Hi, we have a customer for a tracked rescue robot with flippers, driven by remote control. They're an integrator equipping a fire brigade's collapsed-building training site. They'll add their own 8 kg arm with sensors. It stands on four 10 mm legs with M6 ends, 150 mm apart along the robot and 100 mm across, and takes a nominal 22.2 V. A jolt can pull 280 N on one leg. Their PC/104-Plus stack of four boards, a radio (84 x 50 x 24 mm) and an inertial unit (58 x 58 x 22 mm) ride inside. We'd build two robots a year.

The site has 35 degree stairs with 180 mm risers, loose rubble and low voids. The robot has to stay steady where left and right stand at different heights, and free itself when it hangs on its belly. Without the arm and with the flippers out flat, keep it within 1.1 m long, 600 mm wide and 300 mm high, and under 35 kg so two people can lift it. I'd like 35 mm clear under the belly, 0.4 m/s, and half an hour of hard climbing on a charge. A 380 N knock upwards on a flipper's end mustn't break the drive. Expect dust, grit and splashes, but no wading. The stop button must survive a roll-over, and pressing it must hold the robot on the stairs.

They want to swap a broken track side or flipper on site with hand tools. Try to keep our cost under 25,000 euros a robot. We're a small machine shop: there's no money for moulds or press tools, and one fitter builds each robot at a bench.

**Design reasoning**

**What stairs and rubble ask for**

I expect about 31 kg for the robot, so 39 kg or 382 N with the arm.

- Stairs: each track pulls 382 x sin 35° / 2 = 110 N. At the belt's pitch radius of 63.7 mm that is 7.0 N m. Belt friction adds up to 0.25 x 157 N x 0.0637 m = 2.5 N m.
- Freeing the belly: standing on all four flipper tips puts 96 N on each, or 22.8 N m at 238 mm. Standing on two takes 45.5 N m each.
- Knock: 380 N at 238 mm is 90 N m.

Stair edges lie 180 / sin 35° = 314 mm apart. A 360 mm wheelbase keeps at least one edge under the main tracks. With the flippers turned down about 8° to level their undersides, the contact is about 832 mm long and always covers two edges. Overall length is 917 mm.

**Two track units with a body between them**

| Choice | Alternative | Why it loses |
|---|---|---|
| All six motors inside the belt loops | Motors in the body | At the 600 mm width limit the body is 216 mm wide inside. Six motors side by side take 2 x 42 + 4 x 36 = 228 of its 392 mm; packs and computer need another 230, so they would have to stack on top. Three shafts would also have to part at each swap of a track side |
| One motor per flipper | One motor and a through shaft per pair | It needs 46 N m from one drive and cannot set left and right apart |
| Slipping flipper drive | Rigid drive | A 90 N m knock puts 3.2 kN on a worm-wheel tooth; slipping at 60 N m limits it to 2.1 kN |
| Lid sloping down inside the hull | Flat lid on the rim | It holds rubble, puts the stop button above the rim, and all four arm legs pierce it |

The flippers turn on the main pulley axes. A hollow sleeve carries the main pulley and the flipper's root pulley, and the flipper shaft runs inside it. One motor therefore drives three belts, and no cable crosses a moving joint.

**Track drive**

The 150 W motor lies lengthwise. A 26:1 gearhead and a 3:1 stock bevel pair give 0.17 x 78 x 0.76 = 10 N m rated, against 9.5 needed, and 22 N m peak. At 490° a second the belt runs at 0.54 m/s. The motor's 0.32 N m brake holds 25 N m at the pulley, against 7 on stairs. A separate 6901 bearing relieves the gearhead of much of the pinion's side load.

The idling axis slides 4 mm, which takes up 8 mm of belt. Snail cams set it and screws clamp it.

**Flipper drive that yields**

A 70 W motor drives a 35:1 gearhead and a 28:1 worm: 0.08 x 980 x 0.32 = 25 N m rated, 50 N m peak. At 40 mm centres the 36 mm motor reaches 58 mm from the axis, inside the belt's 62.7 mm.

A disc spring presses two 12° steel cones into the bronze wheel with 3.3 kN. At friction 0.1 they slip at 2 x 0.1 x 3,300 x 0.0198 / sin 12° = 63 N m; a ground shim sets 60 N m, or 250 N at the tip. The shaft's 14 mm waist then sees 16 x 60,000 / (π x 14³) = 111 MPa. The angle sensor reads the shaft, so a slip does not lose the flipper's zero.

The worm's lead angle is only 4.8°, but a greased worm can run back, so the motor brake holds the pose.

**Arm load and electronics**

Two milled links join the track units. Four M6 posts stand on them through the hull floor, so no sheet carries the arm. A 280 N pull is 280 / 20.1 = 14 MPa in an M6 screw.

Boards and batteries lie under a foam-sealed lid at 45°, which sheds debris into a drained gutter. The stop button's head is 30 mm below the rim. Either of its two contacts drops all six brakes.

Two 11.1 V, 9 Ah packs in series give 22.2 V. Fuses are 30 A for the packs, 15 A per track unit and 7.5 A for the arm. Three controllers stand in each track unit, so one supply cable and one bus cable reach it, through a single plug.

A motor plugged into a controller's onward supply could start without a command. Its plug is therefore 8 x 7 mm and the supply's 10 x 5 mm, and neither passes the other's window in the controller's lid.

The bay may run about 25 K above the air outside, still to be measured. On a 35 °C day that is 60 °C, the usual discharge limit of lithium packs. The power board therefore reads the packs' thermistors, warns the driver at 50 °C, and stops the drives and drops the brakes at 60 °C. Even if all the bay's heat, about 25 W, went into the 1.3 kg of packs, the 10 K between would take 1.3 x 1,000 x 10 / 25 = 520 s, or 208 m at 0.4 m/s, to bring the robot out.

**What a two-a-year shop can make**

The cost aim rules out moulds and favours flat laser blanks, bar stock, printed covers and stock gears.

| Pieces | Material | Process and what it asks |
|---|---|---|
| Side and flipper plates | 6061-T6, 4 mm | Laser, then bore and countersink; mill the outer side plates' pockets; flat outlines |
| Cross members, motor brackets | 6061-T6, 8 mm | Laser, then drill and tap edges in a jig |
| Worm cases, links, motor flanges | 6061-T6 | Mill; both worm seats bored in one set-up |
| Pulleys | 6061-T6 | Turn, hob, hard anodise |
| Housings | 6061-T6 | Turn |
| Sleeves, hubs, cones | C45 | Turn; grind the sleeves' bearing seats, broach the cones' hexagons |
| Flipper shafts | 42CrMo4 | Turn, mill, grind |
| Worms | 16MnCr5 | Turn, case-harden, grind |
| Rails, skids, flipper guides | Acetal | Mill |
| Rollers, tip idlers | Acetal | Turn; hob the idlers |
| Hull, bay, lid | 5052-H32, 1.5 and 2 mm | Laser, fold; TIG-weld all but the lid |
| Gear covers, controller boxes | PA12 | Powder printing |

Bought: gearmotors, bearings, worm wheels, bevel gears, batteries and electronics, apart from the power board and motor controllers, which are made to our design. The six belts are conveyor belting with T10 teeth and vulcanised cleats, made up to length, which needs no track mould.

**Building and repairing it**

1. Build each worm drive and set its slip torque.
2. Mount drives, motor bracket and boxed controllers on the inner side plate. Wire them, slide on the slack belt, fit the pulleys and close the outer plate.
3. Bolt both units to the links, lower the equipped hull between them and screw it from below.
4. Plug in the harness, strap in the packs and close the lid. Push on the flippers.

A flipper comes off with one end screw. A track unit comes off with its plug and eight M6 bolts. The right plug is in the open gutter; the left one is under the lid.

**Check against the brief**

| Target | Verdict |
|---|---|
| 1,100 x 600 x 300 mm | Met: 917 x 526 x 204, or 248 high with the aerial up |
| Low voids | Not shown: 204 mm high without the arm; the buyer must give the height of the voids and of the arm |
| 35 kg | To be weighed: the budget was 27 kg, the pieces add up to about 31 |
| Arm: 8 kg, 280 N, leg pattern, 22.2 V | Met: four M6 posts at 150 x 100 mm, 14 MPa in the screw |
| Buyer's electronics | Open: all fit, but the boards clear the arm's 10 mm leg by only 80.6 - 80 = 0.6 mm, so the stack must move forward |
| 35° stairs | To be tested: 9.5 of 10 N m leaves little margin; if the motors run hot, a lower gear can use the spare speed |
| 180 mm risers | To be tested: the tip clears the edge with the flipper raised 39° |
| Uneven ground, freeing the belly | To be tested: separate drives, 22.8 of 25 N m; tipping can't be worked out without the arm's centre of mass |
| 35 mm belly clearance | Missed: 40 mm in the middle, but 18 mm under the link feet beside the tracks |
| 0.4 m/s | Met: 0.54 m/s at rated torque |
| Remote control | Not shown: radio and bus are drawn, but the driver's station and a stop on lost signal have to be settled with the buyer |
| 30 minutes' climbing | To be tested: 12 A for the tracks and 1.5 A for the rest give 9 Ah / 13.5 A = 40 minutes, with arm and flippers idle. Half an hour leaves these 9 / 0.5 - 13.5 = 4.5 A, so I need the arm's draw. Above 50 - 25 = 25 °C outside, the packs' warning may end the climb sooner; if the bay proves that warm, their foam pad and the air gap under their tray must give way to pads that conduct heat |
| 380 N knock | To be tested: the drive should slip at 250 N |
| Dust and splashes | To be tested: the bay is sealed, the belt loops are open; the motors' brakes and encoders lie in them and need covers or a sealed make |
| Stop button | To be tested: the brakes should hold 25 N m against 7, and the rim guards the button in a roll-over |
| Site repair | Met: screws and plugs only, but the left track side also needs the arm and the lid off |
| 25,000 euros | Not costed, and quotes are needed before release; laser blanks, stock gears and made-up belting serve it |

Trade-offs:

- Changing or charging packs means removing the arm and twelve lid screws. This stays open: a charging socket outside the bay must be added.
- Front and rear flippers on one side collide if both fold inward (2 x 279 > 360 mm). The controllers must bar this by the angle sensors, which isn't shown yet.
- Six screws under the bay frame need a long hand driver.

**Low link feet**

The model that follows doesn't have this change yet, and it holds up the release:

- The deep link feet cost clearance, but give two bolt rows against roll. Links and hull must rise by 35 - 18 = 17 mm, which makes the robot 221 mm high, or 265 with the aerial up. The harness sockets then need a new place, and tipping with the higher arm has to be worked out.

design.py (build123d, millimetres) builds the pieces and their assembly, and ends with product, the parts list, where each made piece names the folder of its shop programs. Its other words: bodies: what moves as one, the first standing still; joins: how the copies of a body hold; joints: a tree, each at 0 in the pose drawn; flexible: thin and springy; couples: gears, screws, belts and cables; rolls: how it runs on the floor; cables: drawn only; order: each copy with the way it comes from, and how far; show: about six seconds of the product at work; along: threaded on before the wire is fixed; carries: the load of its use; yearly: how many are made in a year; spec: the ratings, loads, sizes and flows of such a product; drives: what moves each axis; tools: tool points with their payload. Part 1 of 4:

FILE: design.py
"""Tracked rescue robot: two like track units, four like flippers and an open control body with a closed equipment bay."""

import math

from build123d import *


# A track unit is laid out with X along it, Y up from the axes and Z outward from the robot's middle plane.
# The robot's front is toward -X.
# Turned sections are lists of (diameter, z) or (diameter, z, chamfer).

# ---------------------------------------------------------------- Standards
PITCH = {3: 0.5, 4: 0.7, 5: 0.8, 6: 1.0, 10: 1.5}  # ISO metric coarse
CORE = {3: 2.5, 4: 3.3, 5: 4.2, 6: 5.0, 10: 8.5}
CLEAR = {3: 3.4, 4: 4.5, 5: 5.5, 6: 6.6}
SUNK_HEAD = 2.24  # ISO 10642 head, in diameters
KEY_FLATS = {3: 2.0, 4: 2.5, 5: 3.0, 6: 4.0}
CLINCH_HOLE, CLINCH_BODY, CLINCH_HEIGHT = 8.7, 11, 4  # self-clinching nut M6
STANDOFF_HOLE, POST_HOLE = 4.2, 8.7  # self-clinching standoffs M3 and M6
KEY_DEPTHS = {2: (1.2, 1.0), 4: (2.5, 1.8), 5: (3.0, 2.3)}  # DIN 6885: in the shaft, in the hub
BEARINGS = {"608": (8, 22, 7), "6901": (12, 24, 6), "3002": (15, 32, 13), "6804": (20, 32, 7), "6004": (20, 42, 12), "6805": (25, 37, 7), "6807": (35, 47, 7)}
NEEDLE_BORE, NEEDLE_CUP, NEEDLE_LENGTH, NEEDLE_WALL, NEEDLE_D, NEEDLES = 10, 14, 10, 0.5, 1.5, 18  # HK1010
CIRCLIPS = {15: (14.3, 2.2, 3.6)}  # DIN 471, 1 thick: groove, width at the back, height of the lugs
CIRCLIP_GROOVE = 1.1
WASHER = (4.3, 9, 0.8)  # ISO 7089 M4
PRESSURE_ANGLE = 20
PILOT_PLAY, KEYED_PLAY, GROUND_PLAY = 0.04, 0.03, 0.01  # taken off the shaft
PRESS, STEEL_PRESS, ACETAL_PRESS = 0.02, 0.01, 0.08  # interference of a light press fit, and of a bearing's ring in steel and in acetal
DOWEL, DOWEL_LENGTH = 4, 10  # ISO 2338
BLIND_DOWEL, BLIND_DEPTH = 2.5, 3  # a dowel's length in a side plate that it doesn't pass through, and its hole
LEAD_IN = 0.4  # chamfer at the mouth of a seat
PRINT_WALL, PRINT_PLAY = 1.2, 0.3  # covers of sintered nylon

# ---------------------------------------------------------------- Belts and pulleys
WHEELBASE = 360
AXIS_HEIGHT = 72.5
FLIPPER_LENGTH = 237.9  # what a belt of 78 teeth gives
BELT_PITCH, BELT_TOOTH_HEIGHT, BELT_TOOTH_TIP, BELT_TOOTH_ROOT = 10, 2.5, 3.5, 5.3  # T10
PULLEY_TEETH, IDLER_TEETH = 40, 20
MAIN_BELT_TEETH, FLIPPER_BELT_TEETH = 112, 78
PULLEY_R, IDLER_R = 62.7, 30.9  # T10 outside radii
PULLEY_PITCH_R, IDLER_PITCH_R = (teeth * BELT_PITCH / math.tau for teeth in (PULLEY_TEETH, IDLER_TEETH))
PULLEY_GROOVE = (60.08, 3.7, 27)  # floor radius, floor width, flank angle
IDLER_GROOVE = (28.28, 3.7, 26)
BELT_BODY = 3.8
LUG_HEIGHT, LUG_FOOT, LUG_TIP = 6.5, 7, 5  # a row of guide lugs beside the teeth, one to a pitch
CLEAT_HEIGHT, CLEAT_FOOT, CLEAT_TOP = 6, 8.5, 4.5
MAIN_CLEATS, FLIPPER_CLEATS = 74, 51
MAIN_BELT_WIDTH, FLIPPER_WIDTH = 120, 50
BELT_SIDE_PLAY = 0.5
GUIDE_R = 60  # guides lie just inside the tips of the belt's teeth
FLIPPER_TAPER = math.degrees(math.asin((PULLEY_PITCH_R - IDLER_PITCH_R) / FLIPPER_LENGTH))

# ---------------------------------------------------------------- Track unit frame
PLATE = 4
UNIT_Z = 77  # hull side of the inner plate
INSIDE_Z = UNIT_Z + PLATE
OUTER_PLATE_Z = UNIT_Z + MAIN_BELT_WIDTH - PLATE
UNIT_SPAN = OUTER_PLATE_Z - INSIDE_Z
SIDE_PLATE_CENTRES, SIDE_PLATE_R, SIDE_PLATE_BOTTOM = 357, 62, -56.5
POCKET_FIELD, POCKET_Y, POCKET_RIB, POCKET_DEPTH, POCKET_CORNER = (274, 98), 8, 14, 2, 6  # lighten the outer plate from inside
MEMBER = 8  # cross members and motor bracket
MEMBER_XS = [-38 + 64 * k for k in range(3)]
MEMBER_OUTER_YS = (30, 15, -32, -47)
MEMBER_INNER_YS = (12, -32, -47)
MEMBER_INNER_DOWEL_YS, MEMBER_OUTER_DOWEL_Y = (3, -20), 0
MEMBER_TOP, MEMBER_EAR_TOP, MEMBER_POST = 38, 19, 16
MEMBER_CRADLE = 44
MEMBER_WINDOWS = [((115, -37), (36, 17)), ((160, -8.5), (38, 51))]  # centre and size in Z and Y
MEMBER_CORNER, MEMBER_THREAD = 4, 10
BRACKET_X, BRACKET_BOTTOM = -112, -40
BRACKET_OUTER_YS, BRACKET_INNER_YS = MEMBER_OUTER_YS[:3], MEMBER_INNER_YS[:2]
BRACKET_CABLE_HOLE = (103, -29, 8)  # Z, Y, diameter
BRACKET_CABLE_BORE = 5
BRACKET_WINDOW = ((162, -1), (34, 54))
RAIL_XS, RAIL_SCREW_Y = [60 * k for k in range(-2, 3)], -49
RAIL_R, RAIL_LENGTH = 62.5, 400
RAIL_WIDTH, RAIL_BODY_LENGTH, RAIL_BODY_TOP, RAIL_LUG, RAIL_LUG_TOP, RAIL_LEAD_IN = 10, 280, -53, 10, -42, 3
MAIN_LANE = (121, 130)  # Z of the guide lugs' lane: between worm case and pulley, and through both skids
SKID_LENGTH, SKID_FROM, SKID_Z, SKID_TO, SKID_THICKNESS, SKID_LEAD_IN = 250, 116, 149, 158, 8, 4.5  # its screws stand at SKID_Z
SKID_RISE, SKID_LANE_DEPTH, SKID_FLARE = RAIL_R - GUIDE_R, 4.5, (15, 3)
SKID_SEAT = GUIDE_R - SKID_THICKNESS
MEMBER_BOTTOM = -SKID_SEAT
# A unit's harness ends in a socket in its inner plate, low enough for the hull to pass; the body's plug reaches it through a window
HARNESS_HOLE, HARNESS_WINDOW, HARNESS_AT, HARNESS_SPREAD, GROMMET_LIP = 16.2, 20, (128, 0), 2.5, 2
SOCKET_D, SOCKET_LENGTH, SOCKET_FLANGE, SOCKET_NUT = 16, 22, (20, 2), (19, 2.5)  # M16 x 1
PLUG_NOSE, PLUG_KEY, PLUG_LENGTH, PLUG_ELBOW, PLUG_OUTLET, PLUG_TURNS = (12, 10), (6.8, 2.5), 23, 15, (13, 22), (90, 210)  # the left plug's outlet points up, the right one's 30 degrees below level
BATTERY_LEAD, SUPPLY_LEAD, BUS_LEAD, MOTOR_LEAD, BRAKE_LEAD, SENSOR_LEAD, SWITCH_LEAD, AERIAL_LEAD = 6, 5, 3, 4, 2.5, 3, 1.6, 2.5

# The idling axis slides to fit and tension the main belt: a snail cam on each side plate sets it and four screws a side clamp it
SLIDE_TRAVEL, SLIDE_PLAY = 4, 0.03
CAM_LOW, CAM_HIGH, CAM_THICKNESS, CAM_BORE, CAM_PIN_LENGTH = 7, 12, 1.5, 4.2, 6
CAM_SPANNER_HOLE, CAM_SPANNER_AT = 2.5, (7, -4.5)
CAM_MIDDLE = (CAM_LOW + CAM_HIGH) / 2
SLIDING_HOUSING_D, SLIDING_SCREW_PITCH = 78, (30, 62)

HOUSING_SPIGOT, HOUSING_D, HOUSING_FLANGE, HOUSING_LIP = 52, 70, 6, 2
HOUSING_SCREW_R, HOUSING_SCREWS = 31, 4
HOUSING_SECTION, SLIDING_HOUSING_SECTION = (
    [(43, 0, 0.3), (HOUSING_SPIGOT - PILOT_PLAY, 0, 0.5), (HOUSING_SPIGOT - PILOT_PLAY, PLATE), (d, PLATE, 0.3),
     (d, PLATE + HOUSING_FLANGE, 0.5), (47 - PRESS, PLATE + HOUSING_FLANGE, 0.5), (47 - PRESS, HOUSING_LIP), (43, HOUSING_LIP)] for d in (HOUSING_D, SLIDING_HOUSING_D))

# ---------------------------------------------------------------- Flipper drive
WORM_MODULE, WHEEL_TEETH, WORM_CENTRES = 2, 28, 40  # lead angle 4.8 degrees
WORM_BACKLASH, WHEEL_BACKLASH = 0.1, 0.1
WORM_LEAD = math.pi * WORM_MODULE
WHEEL_PITCH_R = WHEEL_TEETH * WORM_MODULE / 2
WORM_PITCH_R = WORM_CENTRES - WHEEL_PITCH_R
WORM_D, WORM_ROOT_R = 2 * (WORM_PITCH_R + WORM_MODULE), WORM_PITCH_R - 1.25 * WORM_MODULE
WORM_GAP_FLOOR = WORM_LEAD / 2 + WORM_BACKLASH - 2.5 * WORM_MODULE * math.tan(math.radians(PRESSURE_ANGLE))
WORM_HALF, WORM_NECK, WORM_FILLET, WORM_TURNS = 13, 18.5, 1, 3
# The worm is held along its axis by a double-row angular-contact bearing at the motor's end, and floats in a needle bearing at the far end
WORM_FAR_SEAT, WORM_FAR_END, WORM_NEAR_SEAT, WORM_NEAR_END, WORM_BORE_END = 16, 26, -24, -41, -26
WORM_SHIM = (15, 21, 1)  # DIN 988, chosen to take up the play under the circlip
WORM_BEARING_END = WORM_NEAR_SEAT - BEARINGS["3002"][2]
WORM_CLIP = WORM_BEARING_END - WORM_SHIM[2]
WORM_NEAR_D, WORM_FAR_D, WORM_BORE = BEARINGS["3002"][0] + STEEL_PRESS, NEEDLE_BORE - GROUND_PLAY, 8
WORM_KEY, WORM_KEY_AT, WORM_KEYWAY_END = (2, 10), -35, -29
WORM_SECTION = [(0, WORM_BORE_END), (WORM_BORE, WORM_BORE_END), (WORM_BORE, WORM_NEAR_END, 0.5), (WORM_NEAR_D, WORM_NEAR_END, 0.5),
                (WORM_NEAR_D, WORM_CLIP - CIRCLIP_GROOVE), (CIRCLIPS[15][0], WORM_CLIP - CIRCLIP_GROOVE), (CIRCLIPS[15][0], WORM_CLIP), (WORM_NEAR_D, WORM_CLIP),
                (WORM_NEAR_D, WORM_NEAR_SEAT), (WORM_NECK, WORM_NEAR_SEAT), (WORM_NECK, -WORM_HALF), (WORM_D, -WORM_HALF),
                (WORM_D, WORM_HALF, 2.5), (WORM_FAR_D, WORM_HALF), (WORM_FAR_D, WORM_FAR_END, 0.5), (0, WORM_FAR_END)]
FLANGE_SIDE, FLANGE_THICKNESS, FLANGE_SPIGOT, FLANGE_SCREW_PITCH, FLANGE_CORNER = 39, 6, 2, 31, 3
FLANGE_RECESS, FLANGE_RECESS_DEPTH, FLANGE_SEAT, FLANGE_COUNTERBORE, FLANGE_THREAD = 27, 3, 2, 6, 8
FLANGE_NIP = 0.2  # gap under the flange, so that its spigot clamps the bearing
CASE_R, CASE_THICKNESS, CASE_FOOT, CASE_BOSS_BOTTOM, CASE_BOSS_END, CASE_CORNER = 59.5, 40, 12, 21, 29.5, 7
CASE_BOSS_BACK = WORM_BEARING_END - FLANGE_SPIGOT + FLANGE_NIP
CASE_CAVITY, CASE_CAVITY_DEPTH, CASE_LIP, CASE_WALL, CASE_HEEL = 64, 29.5, 37.5, 3, 55
CASE_DRUM_R = CASE_CAVITY / 2 + CASE_WALL
CASE_BACK = -CASE_DRUM_R
CASE_NECK, CASE_HEIGHT = 50, 43  # round the wheel's bearing
CASE_CHAMBER, CASE_CHAMBER_END, CASE_RELIEF = 29, 15, (12, 1)
CASE_SCREWS = [(52, 0), (18, -49), (-5, 54.5), (-24, -48)]  # the last one is the cam's pivot
CASE_DOWELS = [(43, -30), (-28, -39)]
CASE_THREAD, CASE_GROOVE, CASE_GROOVE_DEPTH, CASE_GROOVE_Y = 9, 4, 5.5, 12
# Rollers round the case's nose carry the belt's inner side at the pulley's radius
ROLLER_D, ROLLER_LENGTH, ROLLER_BORE, ROLLER_PLAY, ROLLERS, ROLLER_FIRST, ROLLER_PITCH = 20, 25, 6.1, 0.5, 5, 40, 30
ROLLER_SECTION = [(ROLLER_BORE, 0, 0.3), (ROLLER_D, 0, 1), (ROLLER_D, ROLLER_LENGTH, 1), (ROLLER_BORE, ROLLER_LENGTH, 0.3)]
ROLLER_PIN, PIN_PRESS, ROLLER_PIN_HEAD, ROLLER_PIN_LENGTH = 6, 0.03, (9, 1.5), CASE_FOOT + ROLLER_LENGTH + ROLLER_PLAY  # pressed in until its end is flush
ROLLER_PIN_SECTION = [(0, 0), (ROLLER_PIN, 0, 0.5), (ROLLER_PIN, ROLLER_PIN_LENGTH), (ROLLER_PIN_HEAD[0], ROLLER_PIN_LENGTH),
                      (ROLLER_PIN_HEAD[0], ROLLER_PIN_LENGTH + ROLLER_PIN_HEAD[1], 0.3), (0, ROLLER_PIN_LENGTH + ROLLER_PIN_HEAD[1])]
WORM_Z = INSIDE_Z + CASE_THICKNESS / 2
FLIPPER_MOTOR = dict(gearhead=(32, 33), motor=(36, 71), brake=(32, 14), encoder=(32, 12), pilot=(18, 2), screws=(3, 13, 5, 0), shaft=(WORM_BORE, 18))
FLIPPER_MOTOR_FACE = WORM_BEARING_END - FLANGE_SPIGOT - FLANGE_THICKNESS
WHEEL_FACE, WHEEL_D = 16, 2 * WHEEL_PITCH_R + 3 * WORM_MODULE
# Torque limiter: a disc spring presses two cones into the wheel with 3.3 kN, so that it slips at 60 N m in grease (friction 0.1): 250 N on the flipper's tip.
# Its screw is drawn tight on the shaft's end, so the setting cannot creep. The angle sensor reads the shaft, so a slip does not lose the flipper's zero.
CONE_D, CONE_ANGLE, CONE_FROM, CONE_TO, CONE_FLATS = 41, 12, 1, 9, 17  # across at the wheel's face; ends from the wheel's middle
CONE_WAIST, CONE_SMALL, CONE_LARGE = (CONE_D + 2 * (z - WHEEL_FACE / 2) * math.tan(math.radians(CONE_ANGLE)) for z in (CONE_FROM / 2, CONE_FROM, CONE_TO))
CONE_SECTION = [(CONE_FLATS, CONE_FROM), (CONE_SMALL, CONE_FROM, 0.3), (CONE_LARGE, CONE_TO, 0.3), (CONE_FLATS, CONE_TO)]
WHEEL_HALF = [(WHEEL_D, WHEEL_FACE / 2, 0.5), (CONE_D, WHEEL_FACE / 2), (CONE_WAIST, CONE_FROM / 2)]
WHEEL_SECTION = [(d, -z, *edge) for d, z, *edge in WHEEL_HALF[::-1]] + WHEEL_HALF
WHEEL_SHIM = (20, 28, 2)  # DIN 988, ground at assembly until a torque wrench shows the slip torque
DISC_SPRING, DISC_FREE, DISC_FITTED = (16.3, 31.5, 1.75), 2.45, 2  # DIN 2093 A
MAGNET_D, MAGNET_HEIGHT, MAGNET_SEAT = 6, 2.5, 6.1
CLUTCH_THREAD, CLUTCH_LENGTH, CLUTCH_RELIEF, CLUTCH_FLATS, CLUTCH_CORNERS, CLUTCH_HEAD = 10, 14, (7.7, 2.5), 22, 25, 4
CLUTCH_SCREW_SECTION = [(0, MAGNET_HEIGHT - CLUTCH_HEAD), (MAGNET_SEAT, MAGNET_HEIGHT - CLUTCH_HEAD), (MAGNET_SEAT, -CLUTCH_HEAD), (CLUTCH_CORNERS, -CLUTCH_HEAD, 0.5), (CLUTCH_CORNERS, 0),
                        (CLUTCH_RELIEF[0], 0), CLUTCH_RELIEF, (CLUTCH_THREAD, CLUTCH_RELIEF[1]), (CLUTCH_THREAD, CLUTCH_LENGTH, 0.9), (0, CLUTCH_LENGTH)]
KEYED_D, SHAFT_KEY, SHAFT_KEY_Z, SHAFT_KEY_TURNS = 17, (5, 20), 152, (0, 180)  # two keys in the flipper's hub
SHAFT_Z, SHAFT_LENGTH, SHAFT_THREAD, SHAFT_CLUTCH_THREAD = WORM_Z - CONE_TO - DISC_FITTED, 164.5, 13, 16.5
SHAFT_HEXAGON, SHAFT_SHOULDER, SHAFT_COLLAR, SHAFT_SEAT, SHAFT_SEAT_END, SHAFT_HUB = 2.5, 20.5, 34, 36, 44, 140
SHAFT_PILOT, SHAFT_CORNERS, SHAFT_SHANK, SHAFT_WAIST, SHAFT_WAIST_FROM, SHAFT_WAIST_TO, SHAFT_FILLET = 16, 19, 19.4, 14, 49, 135, 1.5
SHAFT_D = BEARINGS["6004"][0] - GROUND_PLAY
SHAFT_SECTION = [(0, 0), (SHAFT_PILOT, 0, 0.3), (SHAFT_PILOT, SHAFT_HEXAGON), (SHAFT_CORNERS, SHAFT_HEXAGON, 0.5), (SHAFT_CORNERS, SHAFT_SHOULDER),
                 (SHAFT_D, SHAFT_SHOULDER + 0.5), (SHAFT_D, SHAFT_COLLAR), (23.5, SHAFT_COLLAR, 0.3), (23.5, SHAFT_SEAT, 0.3),
                 (SHAFT_D, SHAFT_SEAT), (SHAFT_D, SHAFT_SEAT_END), (SHAFT_SHANK, SHAFT_SEAT_END + 0.5), (SHAFT_SHANK, SHAFT_WAIST_FROM), (SHAFT_WAIST, SHAFT_WAIST_FROM),
                 (SHAFT_WAIST, SHAFT_WAIST_TO), (SHAFT_SHANK, SHAFT_WAIST_TO), (SHAFT_SHANK, SHAFT_HUB, 0.2), (KEYED_D - KEYED_PLAY, SHAFT_HUB),
                 (KEYED_D - KEYED_PLAY, SHAFT_LENGTH, 0.5), (0, SHAFT_LENGTH)]
SENSOR_D, SENSOR_HEIGHT, SENSOR_BOSS, SENSOR_BOSS_HEIGHT, SENSOR_SCREW_X = 20, 2.3, 7, 5, 20
SENSOR_BAR, SENSOR_BAR_THICKNESS, SENSOR_BAR_PLAY, SENSOR_BAR_TURN, SENSOR_BAR_SCREW_X, SENSOR_BAR_THREAD = (88, 12), 2, 0.2, 45, 38, 5
SENSOR_SEAT = SENSOR_BAR_THICKNESS + SENSOR_BAR_PLAY

# ---------------------------------------------------------------- Track drive
BEVEL_MODULE, PINION_TEETH, BEVEL_TEETH, BEVEL_FACE, BEVEL_SHIFT, BEVEL_BACKLASH = 2, 16, 48, 12, 0.25, 0.12
PINION_Z, PINION_HUB, PINION_END, PINION_SET_SCREW, PINION_KEY, PINION_KEY_AT = 112, 24, 55, 52, (4, 14), 47
PINION_SHIM, BEVEL_SHIM = (12, 18, 0.5), 0.5  # chosen at assembly to bring both cones to one apex; the pinion's is DIN 988
BEVEL_WEB, BEVEL_BACK, BEVEL_BORE = 18.5, 23.5, 40
TRACK_MOTOR = dict(gearhead=(42, 56), motor=(40, 71), brake=(39, 14), encoder=(32, 18), pilot=(25, 2.5), screws=(4, 17.5, 10, 45), shaft=(12, 34))
TRACK_MOTOR_FACE = WHEELBASE / 2 + BRACKET_X + MEMBER / 2  # from the driven axis
PINION_BEARING = PINION_END + PINION_SHIM[2]
PINION_HOUSING_D, PINION_HOUSING_FLAT, PINION_HOUSING_BORE, PINION_HOUSING_SPIGOT, PINION_PRESS = 44, 17, 21, 3, 0.01
PINION_HOUSING_LENGTH = TRACK_MOTOR_FACE - MEMBER - PINION_BEARING
PINION_HOUSING_SECTION = [(BEARINGS["6901"][1] - PINION_PRESS, 0, LEAD_IN), (PINION_HOUSING_D, 0, 0.3), (PINION_HOUSING_D, PINION_HOUSING_LENGTH, 0.3),
                          (TRACK_MOTOR["pilot"][0] - PILOT_PLAY, PINION_HOUSING_LENGTH), (TRACK_MOTOR["pilot"][0] - PILOT_PLAY, PINION_HOUSING_LENGTH + PINION_HOUSING_SPIGOT, LEAD_IN),
                          (PINION_HOUSING_BORE, PINION_HOUSING_LENGTH + PINION_HOUSING_SPIGOT), (PINION_HOUSING_BORE, BEARINGS["6901"][2]), (BEARINGS["6901"][1] - PINION_PRESS, BEARINGS["6901"][2])]
MOTOR_PLUG_R, MOTOR_PLUG_BACK, MOTOR_LEAD_SPREAD = 18, 5, 6
SLEEVE_Z = SHAFT_Z + SHAFT_SEAT
SLEEVE_FLANGE, SLEEVE_FLANGE_FROM, SLEEVE_FLANGE_TO, SLEEVE_SCREW_R, SLEEVE_SCREWS = 62, 10, 15, 26, 6
SLEEVE_PILOT, SLEEVE_WAIST, SLEEVE_WAIST_FROM, SLEEVE_WAIST_TO = 38, 33, 21, 58
SLEEVE_SHOULDER, SLEEVE_STEP, SLEEVE_LENGTH, SLEEVE_END, SLEEVE_BORE, SLEEVE_BORE_STEP = 62, 87.7, 103, 30, 29.5, 84
SLEEVE_KEY, SLEEVE_KEY_Z = (5, 12), 95  # smaller than DIN 6885 gives for a solid shaft, for the thin wall
SLEEVE_TIGHT, SLEEVE_TIGHT_TO, SLEEVE_LOOSE = BEARINGS["6807"][0] + STEEL_PRESS, 70, BEARINGS["6807"][0] - GROUND_PLAY  # the flipper pulls off by hand
SLEEVE_SECTION = [(32 - STEEL_PRESS, 0, 0.5), (BEVEL_BORE - PILOT_PLAY, 0, 0.5), (BEVEL_BORE - PILOT_PLAY, SLEEVE_FLANGE_FROM), (SLEEVE_FLANGE, SLEEVE_FLANGE_FROM, 0.3),
                  (SLEEVE_FLANGE, SLEEVE_FLANGE_TO, 0.3), (SLEEVE_PILOT - PILOT_PLAY, SLEEVE_FLANGE_TO), (SLEEVE_PILOT - PILOT_PLAY, SLEEVE_WAIST_FROM),
                  (SLEEVE_WAIST, SLEEVE_WAIST_FROM), (SLEEVE_WAIST, SLEEVE_WAIST_TO), (SLEEVE_PILOT - PILOT_PLAY, SLEEVE_WAIST_TO), (SLEEVE_PILOT - PILOT_PLAY, SLEEVE_SHOULDER, 0.2),
                  (SLEEVE_TIGHT, SLEEVE_SHOULDER), (SLEEVE_TIGHT, SLEEVE_TIGHT_TO), (SLEEVE_LOOSE, SLEEVE_TIGHT_TO + 1), (SLEEVE_LOOSE, SLEEVE_STEP, 0.5),
                  (SLEEVE_END - KEYED_PLAY, SLEEVE_STEP), (SLEEVE_END - KEYED_PLAY, SLEEVE_LENGTH, 0.5), (20.5, SLEEVE_LENGTH),
                  (20.5, SLEEVE_BORE_STEP), (SLEEVE_BORE, SLEEVE_BORE_STEP), (SLEEVE_BORE, 7), (32 - STEEL_PRESS, 7)]
PULLEY_RIM, PULLEY_WEB = 116, 3
MAIN_PULLEY_Z = SLEEVE_Z + SLEEVE_FLANGE_TO
MAIN_PULLEY_FROM, MAIN_PULLEY_TO = MAIN_LANE[1] - MAIN_PULLEY_Z, 41
MAIN_PULLEY_SECTION = [(SLEEVE_PILOT, 0, 0.5), (PULLEY_RIM, 0), (PULLEY_RIM, MAIN_PULLEY_FROM, 0.5), (2 * PULLEY_R, MAIN_PULLEY_FROM), (2 * PULLEY_R, MAIN_PULLEY_TO),
                       (PULLEY_RIM, MAIN_PULLEY_TO, 0.5), (PULLEY_RIM, PULLEY_WEB), (SLEEVE_PILOT, PULLEY_WEB, 0.3)]
# The bevel gears run in grease under a cover: a cup on the worm case, which the pulley's web closes but for a narrow gap, with a hood round the pinion
COVER_Z, COVER_BORE, COVER_GAP, COVER_ROOF, COVER_SCREW_R, COVER_SCREWS, COVER_THREAD = INSIDE_Z + CASE_THICKNESS, 105, 0.5, 128.3, 29.5, 3, 6
COVER_HOOD = [(30.8, CASE_DRUM_R + COVER_GAP), (38.8, 46.5), (42.6, 50), (42.6, PINION_BEARING)]  # inside, along the pinion

# ---------------------------------------------------------------- Flipper, with Z from its inner face
FLIPPER_Z = 205
FLIPPER_GAP = FLIPPER_WIDTH - 2 * PLATE
FLIPPER_PLATE_R = 61.5
WINDOW_X, WINDOW_R, WINDOW_END_X, WINDOW_END_R = 50, 22, 207, 2.5
INNER_WINDOW_X = 62  # leaves room for the bearing housing
SPACER_FIRST, SPACER_PITCH, SPACERS, SPACER_OFFSET = 66.5, 51.5, 3, 46.5  # along and across the belt's run
SPACER_D, SPACER_THREAD = 8, 10
FLIPPER_LANE = (-FLIPPER_GAP / 2, -15)  # of the guide lugs, from the flipper's middle: between the inner plate and the pulleys
GUIDE_LENGTH, GUIDE_SKIN, GUIDE_BOSS, GUIDE_PLAY, GUIDE_REBATE, GUIDE_LEAD_IN = 150, 5, 14, 0.2, 6, 2
TIP_SCREW_R, TIP_SCREWS, TIP_BOSS = 19, 4, 12
TIP_TRAVEL = 2.4  # slots that tension the belt
CARRIER_D, CARRIER_THICKNESS, CARRIER_NOSE = 46, 5, 1
CARRIER_SECTION = [(8, 0, 0.3), (TIP_BOSS, 0, 0.4), (TIP_BOSS, PLATE), (CARRIER_D, PLATE, 0.3), (CARRIER_D, PLATE + CARRIER_THICKNESS, 0.3), (12, PLATE + CARRIER_THICKNESS),
                   (12, PLATE + CARRIER_THICKNESS + CARRIER_NOSE), (8, PLATE + CARRIER_THICKNESS + CARRIER_NOSE, 0.4)]
RIM_FROM, RIM_TO, IDLER_HUB_HALF, IDLER_SEAT_HALF, IDLER_RIM = FLIPPER_LANE[1], 19.5, 15, 8, 50
IDLER_HALF = [(22 - ACETAL_PRESS, IDLER_HUB_HALF, 0.5), (22 - ACETAL_PRESS, IDLER_SEAT_HALF), (18, IDLER_SEAT_HALF)]
IDLER_SECTION = ([(d, -z, *edge) for d, z, *edge in IDLER_HALF[::-1]]
                 + [(2 * IDLER_R, RIM_FROM), (2 * IDLER_R, RIM_TO), (IDLER_RIM, RIM_TO, 0.5), (IDLER_RIM, IDLER_HUB_HALF)] + IDLER_HALF)
AXLE_HALF = [(11.5, IDLER_SEAT_HALF, 0.2), (8 - KEYED_PLAY, IDLER_SEAT_HALF), (8 - KEYED_PLAY, FLIPPER_WIDTH / 2, 0.5), (0, FLIPPER_WIDTH / 2)]
AXLE_SECTION = [(d, -z, *edge) for d, z, *edge in AXLE_HALF[::-1]] + AXLE_HALF
ROOT_NOSE, ROOT_NOSE_FROM, ROOT_HUB, ROOT_HUB_FROM, ROOT_RECESS, ROOT_RECESS_FROM = 38.5, -16, 51, -4, 44, 7.5
ROOT_WEB_FROM = RIM_TO - PULLEY_WEB
ROOT_PULLEY_SECTION = [(SLEEVE_END, ROOT_NOSE_FROM, 0.5), (ROOT_NOSE, ROOT_NOSE_FROM), (ROOT_NOSE, ROOT_HUB_FROM), (ROOT_HUB, ROOT_HUB_FROM), (ROOT_HUB, ROOT_WEB_FROM),
                       (PULLEY_RIM, ROOT_WEB_FROM), (PULLEY_RIM, RIM_FROM), (2 * PULLEY_R, RIM_FROM), (2 * PULLEY_R, RIM_TO), (ROOT_RECESS, RIM_TO, 0.5),
                       (ROOT_RECESS, ROOT_RECESS_FROM), (37 - PRESS, ROOT_RECESS_FROM, 0.5), (37 - PRESS, 0), (SLEEVE_END, 0)]
HUB_D, HUB_SCREW_R, HUB_SCREWS = 42, 16.5, 6
HUB_SPIGOT, HUB_LENGTH, HUB_FLANGE = 25, 25, 6
HUB_SECTION = [(KEYED_D, 0, 0.4), (25 - KEYED_PLAY, 0, 0.5), (25 - KEYED_PLAY, 7), (28.5, 7, 0.2), (28.5, HUB_LENGTH - PLATE - HUB_FLANGE), (HUB_D, HUB_LENGTH - PLATE - HUB_FLANGE, 0.3),
               (HUB_D, HUB_LENGTH - PLATE, 0.3), (HUB_SPIGOT - PILOT_PLAY, HUB_LENGTH - PLATE), (HUB_SPIGOT - PILOT_PLAY, HUB_LENGTH - 0.2, 0.5), (KEYED_D, HUB_LENGTH - 0.2, 0.3)]
CAP_THICKNESS, CAP_BOSS, CAP_HEIGHT = 3, 18, 4.5
CAP_SECTION = [(CLEAR[6], 0), (HUB_D, 0, 0.2), (HUB_D, CAP_THICKNESS, 0.5), (CAP_BOSS, CAP_THICKNESS), (CAP_BOSS, CAP_HEIGHT, 0.4), (CLEAR[6], CAP_HEIGHT)]

# ---------------------------------------------------------------- Control body, in the robot's frame
HULL_LENGTH, HULL_WIDTH, HULL_TOP, HULL_KNEE = 396, 146, 204, 72
HULL_BOTTOM, HULL_SHEET, HULL_BEND = 52, 2, 2
WALL_Y = HULL_SHEET - HULL_WIDTH / 2
HULL_KEY_HOLE = 10  # reaches the clamp screw of an idling axis that lies behind the hull
LINK_X, LINK_HEIGHT, LINK_WEB, LINK_CORNER, LINK_RAMP, LINK_RAMP_END = 75, 12, 34, 3.5, 8, 55  # 40 clear of the ground
LINK_FOOT, LINK_FOOT_HEIGHT, LINK_FOOT_THICKNESS, LINK_FOOT_RAMP = 70, 34, 10, 5
LINK_BOLT_X, LINK_BOLT_ROWS, LINK_DOWEL, LINK_DOWEL_DEPTH = 26, (0, -20), 6, 7  # two rows: a foot stays shut up to 150 N m of roll
POST_Y, POST_LENGTH = 50, 20  # the hull's screws hold four M6 posts on the links; the arm's base stands on these with legs 10 across
LINK_Z = HULL_BOTTOM - LINK_HEIGHT / 2
BATTERY_SIZE, BATTERY_Y = (134, 44, 47), -25
TRAY_PLAY, TRAY_STOP, TRAY_SCREW_PITCH, PAD_THICKNESS = 1, 20, (110, 70), 2
STANDOFF_LENGTH, SHORT_STANDOFF, BOARD = 8, 6, 1.6  # under the power board; under the tray and the computer
DECK_Z, TRAY_Z = HULL_BOTTOM + STANDOFF_LENGTH, HULL_BOTTOM + SHORT_STANDOFF
BATTERY_Z = TRAY_Z + HULL_SHEET + PAD_THICKNESS
STRAP_PITCH, STRAP_WIDTH, STRAP_THICKNESS = 70, 20, 1.2
PC104_SIZE, PC104_SPACING, PC104_CORNER = (95.9, 90.2), 15.24, (-176.5, -70)  # PC/104-Plus
PC104_HOLES = [(5.08, 5.08), (5.08, 85.09), (90.81, 7.62), (90.81, 81.28)]
PC104_BUSES = [(6, 45, 10, 68, 11), (89, 46, 8, 60, 11)]
EDGE_SOCKETS = [(x, 84, 14, 12, 8) for x in (74, 52)]  # x, y, length, width, height on the board
NETWORK_SOCKET = (76, 43, 14, 16, 10)
POWER_BOARD_SIZE, POWER_BOARD_AT, BOARD_HOLE, BOARD_HOLE_INSET, BOARD_CORNER = (90, 112), (131, 8), 3.2, 4, 2
BATTERY_PLUGS = {f"battery_{k + 1}": (-38, -39 + 18 * k) for k in range(2)}
MAIN_FUSE_AT, MAIN_FUSE_PEG = (-22, -27), 2.4
LAMPS = [(30, 7 - 3 * k) for k in range(2)]
POWER_PLUGS = {name: (-38, -5 + 15 * k) for k, name in enumerate(("left", "right", "payload"))}
BUS_PLUGS = {f"bus_{name}": (-11, 16 + 6 * k) for k, name in enumerate(("left", "computer", "right"))}
SIGNAL_PLUGS = dict(computer=(3, 25), radio=(17, 25), stop=(24, 17), switch=(36, 22), **BUS_PLUGS)
CONTROLLER_SIZE, CONTROLLER_Y, CONTROLLER_Z, CONTROLLER_RISE, CONTROLLER_ROOM = (50, 72), -8.5, 164, 5, 12  # under and over the board, in its box
CONTROLLER_SOCKETS = dict(supply=(-9, -31), onward=(9, -31), motor=(0, -22), bus=(-10, 31), bus_onward=(10, 31), brake=(0, 31), encoder=(-21, 20), sensor=(-21, 7))
BOX_BOSS, BOX_PAD, BOX_WELL = 7, 1.5, 6.6
BOX_WINDOWS = dict(supply=(11, 6), onward=(11, 6), motor=(9, 8), bus=(10.5, 5), bus_onward=(10.5, 5), brake=(6.5, 5), encoder=(5, 12.5), sensor=(5, 8.5))  # pass the plugs; motor and supply plugs don't pass each other's
SEAL_GRIP = dict(supply=(10, 5), onward=(10, 5), motor=(8, 7), bus=(BUS_LEAD,) * 2, bus_onward=(BUS_LEAD,) * 2, brake=(BRAKE_LEAD,) * 2, encoder=(SENSOR_LEAD,) * 2, sensor=(SENSOR_LEAD,) * 2)
SEAL_SLIT, SEAL_SLIT_WAYS = 0.2, dict(bus=90, bus_onward=90, brake=90, encoder=180, sensor=180)  # from a lead's hole to the nearest edge: the plugged lead slips in sideways
BATTERY_SOCKET_HEIGHT, POWER_SOCKET_HEIGHT, SIGNAL_SOCKET_HEIGHT, SIGNAL_PITCH = 16, 10, 6, 2.5
WALL_STUD_Z, WALL_STUD_LENGTH, WALL_FLANGE, WALL_NOTCH = 130, 10, 3, 6
BRIDGE_SIZE, BRIDGE_X, BRIDGE_Z, BRIDGE_STUD_X = (84, 50, 24), -130, 147, 36
IMU_SIZE, IMU_X, IMU_Z, IMU_STUD_X = (58, 58, 22), -20, 151, 23
WALL_SOCKET_Z, WALL_SOCKET_HEIGHT = 137, 4
# Stop button and main switch face up from a yellow console at the rear of the left wall, just under the rim, which guards them in a roll-over; at X and Y on it
CONSOLE_X, CONSOLE_Z = 112, 147  # its front face and its shelf
STOP_AT, STOP_HOLE, STOP_HEIGHT, STOP_TERMINALS, STOP_TERMINAL_PITCH = (45, 18), 16.2, 27, 34, (8.8, 13.3)
SWITCH_AT, SWITCH_HOLE, SWITCH_TERMINALS, SWITCH_TABS, SWITCH_PIVOT, SWITCH_THROW = (71, 18), 6.2, 16, (-4.7, 0), 5, 25
BUSH_NUT = (6, 8, 2)  # M6 x 0.75
# On the outside of the rear wall, at Y and Z
AERIAL_AT, AERIAL_HOLE, AERIAL_STUD, AERIAL_PIVOT, AERIAL_D, AERIAL_LENGTH, AERIAL_TONGUE = (-40, 158), 6.2, 8, 9, 8, 90, 4

# ---------------------------------------------------------------- Equipment bay
# Boards and batteries lie under a lid that slopes from the left wall down to a sill. It sheds water and debris into a drained gutter along the right wall
BAY_SHEET, BAY_SLOPE, BAY_Z, BAY_CORNER = 1.5, 45, 130, 3  # Z of the frame's face on the robot's middle plane
BAY_LAND, BAY_NARROW_LAND, BAY_HEEL = 16, 11, (11.5, 16)  # the power board passes between the narrow lands; the heel clears the hull's sloped end
SILL_YS, SILL_STEP_X = (35, 67), 82.5  # inside: it leaves the right harness plug and the right posts in the gutter, and steps out round the power board
HOOK_XS, HOOK_STEM, HOOK_HEAD, HOOK_NOTCH = (105, 158), 10, (20, 4), (11, 5)
FOOT_XS, FOOT_WIDTH, FOOT_YS, FOOT_STANDOFF = [-160 + 60 * k for k in range(4)], 20, (39, 49.5, 54), 20  # the lid's feet: Y of the upright, the screw and the toe
LID_GAP, LID_SEAL, LID_MARGINS = 2.5, 4, (3, 1)  # standoffs set the gap in which the foam is squeezed; the margins clear the walls' welds and the sill's step
LID_SCREW_X, LID_SCREW_PITCH, LID_SCREWS, LID_SCREW_INSET = 186, 72.5, 5, 9
DRIVER_HOLE, LEG_HOLE, LEG_PAD = 6, 12, 6
SIGHT_HOLE, PANE_D, PANE_THICKNESS = 24, 36, 2  # over the power board's lamps
DRAIN_D, DRAIN_HOLES = 10, [(x, 61) for x in (-150, 40)]
GROMMET_HOLE, PLUG_GRIP = 8, 15  # a lead is threaded before its inner plug is fitted
SUPPLY_WAY, BUS_WAY, ARM_LEAD_AT = (63, 86.5), (46, 67), (17, 36)  # at X and Z in the sill; at X and Y on the console

UP = (Align.CENTER, Align.CENTER, Align.MIN)
DOWN = (Align.CENTER, Align.CENTER, Align.MAX)
PLATE_BACK = Pos(0, 0, -PLATE) * Rot(180, 0, 0)  # the inward face of a plate


# ================================================================ Shared geometry
def polar(radius, degrees):
    return radius * math.cos(math.radians(degrees)), radius * math.sin(math.radians(degrees))


def ring_of(radius, count, start=0):
    return [polar(radius, start + 360 * k / count) for k in range(count)]


def corners_of(size, inset):
    return [(sx * (size[0] / 2 - inset), sy * (size[1] / 2 - inset)) for sx in (-1, 1) for sy in (-1, 1)]


def section(corners):
    """The (radius, z) outline of a turned section, with its chamfers."""
    points, outline = [Vector(c[0] / 2, c[1]) for c in corners], []
    for k, (corner, point) in enumerate(zip(corners, points)):
        beside = (points[k - 1], points[(k + 1) % len(points)])
        outline += [point + (other - point).normalized() * corner[2] for other in beside] if len(corner) > 2 else [point]
    return [(round(p.X, 4), round(p.Y, 4)) for p in outline]


def turned(corners):
    with BuildSketch(Plane.XZ) as half:
        Polygon(*section(corners), align=None)
    return half.sketch


def tapped_hole(d, depth):
    Hole(d / 2, depth)
    Hole(CORE[d] / 2, depth + 3 * PITCH[d])


def countersunk_hole(d):
    CounterSinkHole(CLEAR[d] / 2, SUNK_HEAD * d / 2, counter_sink_angle=90)


def seat(d, depth=None):
    CounterSinkHole(d / 2, d / 2 + LEAD_IN, depth, counter_sink_angle=90)


def hub_keyways(bore, width, turns=(0,)):
    with Locations(*[Rot(0, 0, turn) for turn in turns]):
        Box(bore / 2 + KEY_DEPTHS[width][1], width, 200, align=(Align.MIN, Align.CENTER, Align.CENTER), mode=Mode.SUBTRACT)


def shaft_keyway(d, z, key):
    """Sketch on the floor of a closed keyway that opens toward +x."""
    with BuildSketch(Plane((d / 2 - KEY_DEPTHS[key[0]][0], 0, z), x_dir=(0, 0, 1), z_dir=(1, 0, 0))) as slot:
        SlotOverall(key[1], key[0])
    return slot.sketch


def taper_outline(x1, r1, x2, r2):
    """Two circles on the x axis and their common tangents."""
    lean = 90 - math.degrees(math.asin((r1 - r2) / (x2 - x1)))
    (ax, ay), (bx, by) = polar(r1, lean), polar(r2, lean)
    with BuildSketch() as outline:
        with BuildLine():
            ThreePointArc((x1 + ax, ay), (x1 - r1, 0), (x1 + ax, -ay))
            Line((x1 + ax, -ay), (x2 + bx, -by))
            ThreePointArc((x2 + bx, -by), (x2 + r2, 0), (x2 + bx, by))
            Line((x2 + bx, by), (x1 + ax, ay))
        make_face()
    return outline.sketch


def pulley_grooves(teeth, groove):
    floor, width, flank = groove
    depth = BELT_TOOTH_HEIGHT + 0.5
    mouth = width / 2 + depth * math.tan(math.radians(flank))
    with BuildSketch() as grooves:
        with PolarLocations(floor, teeth):
            Polygon((0, -width / 2), (depth, -mouth), (depth, mouth), (0, width / 2), align=None)
    return grooves.sketch

def gap_flank(pitch_r, teeth, thickness, root_r, tip_r):
    """(radius, half angle of the gap in degrees) up an involute flank."""
    base_r = pitch_r * math.cos(math.radians(PRESSURE_ANGLE))

    def involute(r):
        angle = math.acos(min(base_r / r, 1))
        return math.tan(angle) - angle

    radii = [root_r + (tip_r - root_r) * k / 5 for k in range(6)]
    return [(r, math.degrees(math.pi / teeth - thickness / (2 * pitch_r) - involute(pitch_r) + involute(r))) for r in radii]


def gap_wire(left, right):
    return Wire([Edge.make_spline(left), Edge.make_line(left[-1], right[-1]), Edge.make_spline(right[::-1]), Edge.make_line(right[0], left[0])])


# ================================================================ Belts
def belt_outlines(far_r, centres, teeth, cleats):
    """Cleated band, teeth and guide lugs of a belt round a main pulley at the origin and a second pulley on +x."""
    near_r, sunk = PULLEY_PITCH_R, PULLEY_PITCH_R - PULLEY_R
    lean = math.asin((near_r - far_r) / centres)
    run, near_arc, far_arc = centres * math.cos(lean), near_r * (math.pi / 2 + lean), far_r * (math.pi / 2 - lean)
    length = 2 * (near_arc + run + far_arc)

    def point(s, h):  # s along the cords from the back of the main pulley, h outside the belt's inner face
        s, h = (s + length / 2) % length - length / 2, h - sunk
        side, s = math.copysign(1, s), abs(s)
        if s < near_arc:
            return -(near_r + h) * math.cos(s / near_r), side * (near_r + h) * math.sin(s / near_r)
        if s < near_arc + run:
            s -= near_arc
            return (near_r + h) * math.sin(lean) + s * math.cos(lean), side * ((near_r + h) * math.cos(lean) - s * math.sin(lean))
        turn = (length / 2 - s) / far_r
        return centres + (far_r + h) * math.cos(turn), side * (far_r + h) * math.sin(turn)

    def ribs(count, foot_h, foot, top_h, top):
        half = [(foot / 2, BELT_BODY / 2), (foot / 2, foot_h), (top / 2, top_h)]
        corners = half + [(-u, h) for u, h in half[::-1]]
        faces = [Face(Wire.make_polygon([point(k * length / count + u, h) for u, h in corners])) for k in range(count)]
        return [face if face.normal_at().Z > 0 else -face for face in faces]

    def loop(h):
        return taper_outline(0, near_r - sunk + h, centres, far_r - sunk + h)

    with BuildSketch() as band:
        add(loop(BELT_BODY))
        add(ribs(cleats, BELT_BODY - 0.2, CLEAT_FOOT, BELT_BODY + CLEAT_HEIGHT, CLEAT_TOP))
        add(loop(0), mode=Mode.SUBTRACT)
    with BuildSketch() as toothing:
        add(ribs(teeth, 0.2, BELT_TOOTH_ROOT, -BELT_TOOTH_HEIGHT, BELT_TOOTH_TIP))
    with BuildSketch() as lugs:
        add(ribs(teeth, 0.2, LUG_FOOT, -LUG_HEIGHT, LUG_TIP))
    return band.sketch, toothing.sketch, lugs.sketch


def make_belt(outlines, width, lane, teeth_end):
    band, teeth, lugs = outlines
    lugs_from, lugs_to = lane[0] + BELT_SIDE_PLAY, lane[1] - BELT_SIDE_PLAY
    with BuildPart() as belt:
        extrude(band, amount=width / 2, both=True)
        extrude(Pos(0, 0, lugs_from) * lugs, amount=lugs_to - lugs_from)
        extrude(Pos(0, 0, lugs_to) * teeth, amount=teeth_end - lugs_to)
    return belt.part


MAIN_BELT_Z = UNIT_Z + MAIN_BELT_WIDTH / 2
MAIN_BELT_LANE = [z - MAIN_BELT_Z for z in MAIN_LANE]


def make_main_belt():  # plain on the inside where it runs on the rollers and rails
    return make_belt(belt_outlines(PULLEY_PITCH_R, WHEELBASE, MAIN_BELT_TEETH, MAIN_CLEATS), MAIN_BELT_WIDTH, MAIN_BELT_LANE, MAIN_PULLEY_Z + MAIN_PULLEY_TO - MAIN_BELT_Z)


def make_flipper_belt():
    return make_belt(belt_outlines(IDLER_PITCH_R, FLIPPER_LENGTH, FLIPPER_BELT_TEETH, FLIPPER_CLEATS), FLIPPER_WIDTH, FLIPPER_LANE, RIM_TO)


# ================================================================ Track unit frame
ENDS = (-1, 1)  # the driven axis, the idling axis
AXIS_XS = [end * WHEELBASE / 2 for end in ENDS]
HOUSING_HOLES = ring_of(HOUSING_SCREW_R, HOUSING_SCREWS, 45)
RAIL_HOLES = [(x, RAIL_SCREW_Y) for x in RAIL_XS]
BULKHEAD_XS = [BRACKET_X] + MEMBER_XS
SKID_HOLES = [(x, 0) for x in BULKHEAD_XS]
OUTER_FRAME_HOLES = [(BRACKET_X, y) for y in BRACKET_OUTER_YS] + [(x, y) for x in MEMBER_XS for y in MEMBER_OUTER_YS]
INNER_FRAME_HOLES = [(BRACKET_X, y) for y in BRACKET_INNER_YS] + [(x, y) for x in MEMBER_XS for y in MEMBER_INNER_YS]
INNER_DOWEL_HOLES = [(x, y) for x in BULKHEAD_XS for y in MEMBER_INNER_DOWEL_YS]
OUTER_DOWEL_HOLES = [(x, MEMBER_OUTER_DOWEL_Y) for x in (BRACKET_X, MEMBER_XS[-1])]
LINK_DOWEL_HOLES = [(end * LINK_X, LINK_Z - AXIS_HEIGHT) for end in ENDS]
LINK_BOLT_HOLES = [(side * LINK_BOLT_X, row) for side in (-1, 1) for row in LINK_BOLT_ROWS]
LINK_NUT_HOLES = [(x + dx, y + dy) for x, y in LINK_DOWEL_HOLES for dx, dy in LINK_BOLT_HOLES]
SLIDING_HOUSING_HOLES = corners_of(SLIDING_SCREW_PITCH, 0)[::-1]  # the last one is the cam's pivot


def at_driven_axis(points):
    return [(AXIS_XS[0] - x, y) for x, y in points]


def at_idling_axis(points):
    return [(AXIS_XS[1] + x, y) for x, y in points]


INNER_CLAMPS, OUTER_CLAMPS = at_idling_axis(CASE_SCREWS), at_idling_axis(SLIDING_HOUSING_HOLES)
INNER_CAM_PIN, OUTER_CAM_PIN = ((clamps[-1][0] - CAM_MIDDLE - DOWEL / 2, clamps[-1][1]) for clamps in (INNER_CLAMPS, OUTER_CLAMPS))


def side_plate_outline():
    with BuildSketch() as outline:
        SlotCenterToCenter(SIDE_PLATE_CENTRES, 2 * SIDE_PLATE_R)
        with Locations((0, SIDE_PLATE_BOTTOM)):
            Rectangle(2 * WHEELBASE, SIDE_PLATE_R, align=(Align.CENTER, Align.MAX), mode=Mode.SUBTRACT)  # the rail lies under this edge
    return outline.sketch


def slide_slots(centres, width):
    with BuildSketch() as slots:
        with Locations(*centres):
            SlotCenterToCenter(SLIDE_TRAVEL, width)
    return slots.sketch


def plate_pockets():
    """Between the bearing housings, with a rib left under each cross member."""
    with BuildSketch() as pockets:
        with Locations((0, POCKET_Y)):
            Rectangle(*POCKET_FIELD)
        with Locations(*[(x, POCKET_Y) for x in BULKHEAD_XS]):
            Rectangle(POCKET_RIB, POCKET_FIELD[1], mode=Mode.SUBTRACT)
        fillet(pockets.vertices(), POCKET_CORNER)
    return pockets.sketch


def make_outer_side_plate():
    with BuildPart() as plate:
        extrude(side_plate_outline(), amount=-PLATE)
        extrude(Pos(0, 0, -PLATE) * plate_pockets(), amount=POCKET_DEPTH, mode=Mode.SUBTRACT)
        with Locations(Pos(AXIS_XS[0], 0) * PLATE_BACK):
            seat(HOUSING_SPIGOT)
        extrude(slide_slots([(AXIS_XS[1], 0)], HOUSING_SPIGOT), amount=-PLATE, mode=Mode.SUBTRACT)
        extrude(slide_slots(OUTER_CLAMPS, CLEAR[4]), amount=-PLATE, mode=Mode.SUBTRACT)
        with Locations(OUTER_CAM_PIN):
            Hole((DOWEL - PRESS) / 2)
        with Locations(*[(x, y, -PLATE) for x, y in OUTER_DOWEL_HOLES]):
            Hole(DOWEL / 2, BLIND_DEPTH)
        with Locations(*OUTER_FRAME_HOLES, *at_driven_axis(HOUSING_HOLES)):
            countersunk_hole(3)
        with Locations(*RAIL_HOLES):
            countersunk_hole(4)
    return plate.part


def make_inner_side_plate():
    with BuildPart() as plate:
        extrude(side_plate_outline(), amount=PLATE)
        with Locations(*[Pos(x, y) * Rot(180, 0, 0) for x, y in INNER_FRAME_HOLES]):
            countersunk_hole(3)
        with Locations(*[Pos(x, y) * Rot(180, 0, 0) for x, y in RAIL_HOLES + at_driven_axis(CASE_SCREWS)]):
            countersunk_hole(4)
        extrude(slide_slots(INNER_CLAMPS, CLEAR[4]), amount=PLATE, mode=Mode.SUBTRACT)  # under the washers
        extrude(Pos(0, 0, PLATE) * slide_slots(at_idling_axis(CASE_DOWELS), DOWEL + SLIDE_PLAY), amount=-BLIND_DEPTH, mode=Mode.SUBTRACT)
        with Locations(*[(x, y, PLATE) for x, y in at_driven_axis(CASE_DOWELS)]):
            Hole(DOWEL / 2, BLIND_DEPTH)
        for holes, d in ((INNER_DOWEL_HOLES, DOWEL), ([INNER_CAM_PIN], DOWEL - PRESS), (LINK_DOWEL_HOLES, LINK_DOWEL - PRESS),
                         (LINK_NUT_HOLES, CLINCH_HOLE), ([HARNESS_AT], HARNESS_HOLE)):
            with Locations(*holes):
                Hole(d / 2)
    return plate.part


def make_tension_cam():  # a spiral of two half turns, drawn in the middle of its range
    with BuildPart() as cam:
        with BuildSketch():
            with BuildLine():
                TangentArc((CAM_LOW, 0), (-CAM_MIDDLE, 0), tangent=(0, 1))
                TangentArc((-CAM_MIDDLE, 0), (CAM_HIGH, 0), tangent=(0, -1))
                Line((CAM_HIGH, 0), (CAM_LOW, 0))
            make_face()
            Circle(CAM_BORE / 2, mode=Mode.SUBTRACT)
            with Locations(CAM_SPANNER_AT):
                Circle(CAM_SPANNER_HOLE / 2, mode=Mode.SUBTRACT)
        extrude(amount=CAM_THICKNESS)
    return cam.part


def bulkhead_outline(bottom, cradle, windows):
    """Across the unit: x is the unit's Z, from the inner plate. The low ear passes under the flipper motors, and the posts carry the skids."""
    step, middle = PINION_Z + MEMBER_CRADLE / 2 - INSIDE_Z, PINION_Z - INSIDE_Z
    with BuildSketch() as outline:
        Polygon((0, bottom), (UNIT_SPAN, bottom), (UNIT_SPAN, MEMBER_TOP), (step, MEMBER_TOP), (step, MEMBER_EAR_TOP), (0, MEMBER_EAR_TOP), align=None)
        with Locations((SKID_Z - INSIDE_Z, 0)):
            Rectangle(MEMBER_POST, 2 * SKID_SEAT)
        if cradle:
            with Locations((middle, MEMBER_CRADLE / 2)):
                SlotCenterToCenter(MEMBER_CRADLE, MEMBER_CRADLE, rotation=90, mode=Mode.SUBTRACT)
        else:
            fillet(outline.vertices().sort_by_distance((step, MEMBER_EAR_TOP))[0], MEMBER_CORNER)
        for (z, y), size in windows:
            with Locations((z - INSIDE_Z, y)):
                RectangleRounded(*size, MEMBER_CORNER, mode=Mode.SUBTRACT)
    return outline.sketch


def edge_holes(inner_ys, outer_ys):
    return [Plane((0, y, 0), z_dir=(-1, 0, 0)).location for y in inner_ys] + [Plane((UNIT_SPAN, y, 0), z_dir=(1, 0, 0)).location for y in outer_ys]


CONTROLLER_HOLES = corners_of(CONTROLLER_SIZE, BOARD_HOLE_INSET)
BRACKET_CABLE_AT = (BRACKET_CABLE_HOLE[0] - INSIDE_Z, BRACKET_CABLE_HOLE[1])
MEMBER_BOARD_HOLES = [(CONTROLLER_Z - INSIDE_Z + x, CONTROLLER_Y + y) for x, y in CONTROLLER_HOLES]
BULKHEAD_DOWEL_HOLES = edge_holes(MEMBER_INNER_DOWEL_YS, [MEMBER_OUTER_DOWEL_Y])
BULKHEAD_SKID_HOLES = [Plane((SKID_Z - INSIDE_Z, side * SKID_SEAT, 0), z_dir=(0, side, 0)).location for side in (-1, 1)]


def make_cross_member():
    with BuildPart() as member:
        extrude(bulkhead_outline(MEMBER_BOTTOM, True, MEMBER_WINDOWS), amount=MEMBER / 2, both=True)
        with Locations(*edge_holes(MEMBER_INNER_YS, MEMBER_OUTER_YS)):
            tapped_hole(3, MEMBER_THREAD)
        with Locations(*BULKHEAD_DOWEL_HOLES):
            Hole((DOWEL - PRESS) / 2, DOWEL_LENGTH)
        with Locations(*BULKHEAD_SKID_HOLES):
            tapped_hole(4, MEMBER_THREAD)
        with Locations(*MEMBER_BOARD_HOLES):
            Hole(3 / 2)
    return member.part


def motor_holes(motor):
    d, radius, depth, start = motor["screws"]
    return ring_of(radius, 4, start)


def make_motor_bracket():
    with BuildPart() as bracket:
        extrude(bulkhead_outline(BRACKET_BOTTOM, False, [BRACKET_WINDOW]), amount=MEMBER / 2, both=True)
        with Locations(*edge_holes(BRACKET_INNER_YS, BRACKET_OUTER_YS)):
            tapped_hole(3, MEMBER_THREAD)
        with Locations(*BULKHEAD_DOWEL_HOLES):
            Hole((DOWEL - PRESS) / 2, DOWEL_LENGTH)
        with Locations(*BULKHEAD_SKID_HOLES):
            tapped_hole(4, MEMBER_THREAD)
        with Locations((PINION_Z - INSIDE_Z, 0, MEMBER / 2)):
            seat(TRACK_MOTOR["pilot"][0])
            with Locations(*motor_holes(TRACK_MOTOR)):
                Hole(CLEAR[4] / 2)
        with Locations(BRACKET_CABLE_AT):
            Hole(BRACKET_CABLE_HOLE[2] / 2)
    return bracket.part


def rail_outlines():
    """The strip under the plate's edge, the body beside it, and the lugs that take the screws."""
    with BuildSketch() as strip:
        SlotCenterToCenter(WHEELBASE - SLIDE_TRAVEL, 2 * RAIL_R)
        with Locations((0, SIDE_PLATE_BOTTOM)):
            Rectangle(RAIL_LENGTH, RAIL_R, align=(Align.CENTER, Align.MAX), mode=Mode.INTERSECT)
    with BuildSketch() as body:
        with Locations((0, -RAIL_R)):
            Rectangle(RAIL_BODY_LENGTH, RAIL_R + RAIL_BODY_TOP, align=(Align.CENTER, Align.MIN))
        with Locations(*[(x, -RAIL_R) for x in RAIL_XS]):
            Rectangle(RAIL_LUG, RAIL_R + RAIL_LUG_TOP, align=(Align.CENTER, Align.MIN))
        fillet([v for v in body.vertices() if v.Y > 1 - RAIL_R and abs(v.X) < RAIL_BODY_LENGTH / 2 - 1], 3.2)
    return strip.sketch, body.sketch


def make_guide_rail():
    strip, body = rail_outlines()
    with BuildPart() as rail:
        extrude(strip, amount=PLATE)
        extrude(body, amount=-RAIL_WIDTH)
        ends = rail.edges().group_by(Axis.Z)[0].filter_by(Axis.Y).sort_by(Axis.X)
        chamfer([ends[0], ends[-1]], RAIL_LEAD_IN)
        with Locations(*RAIL_HOLES):
            Hole(4 / 2)
    return rail.part
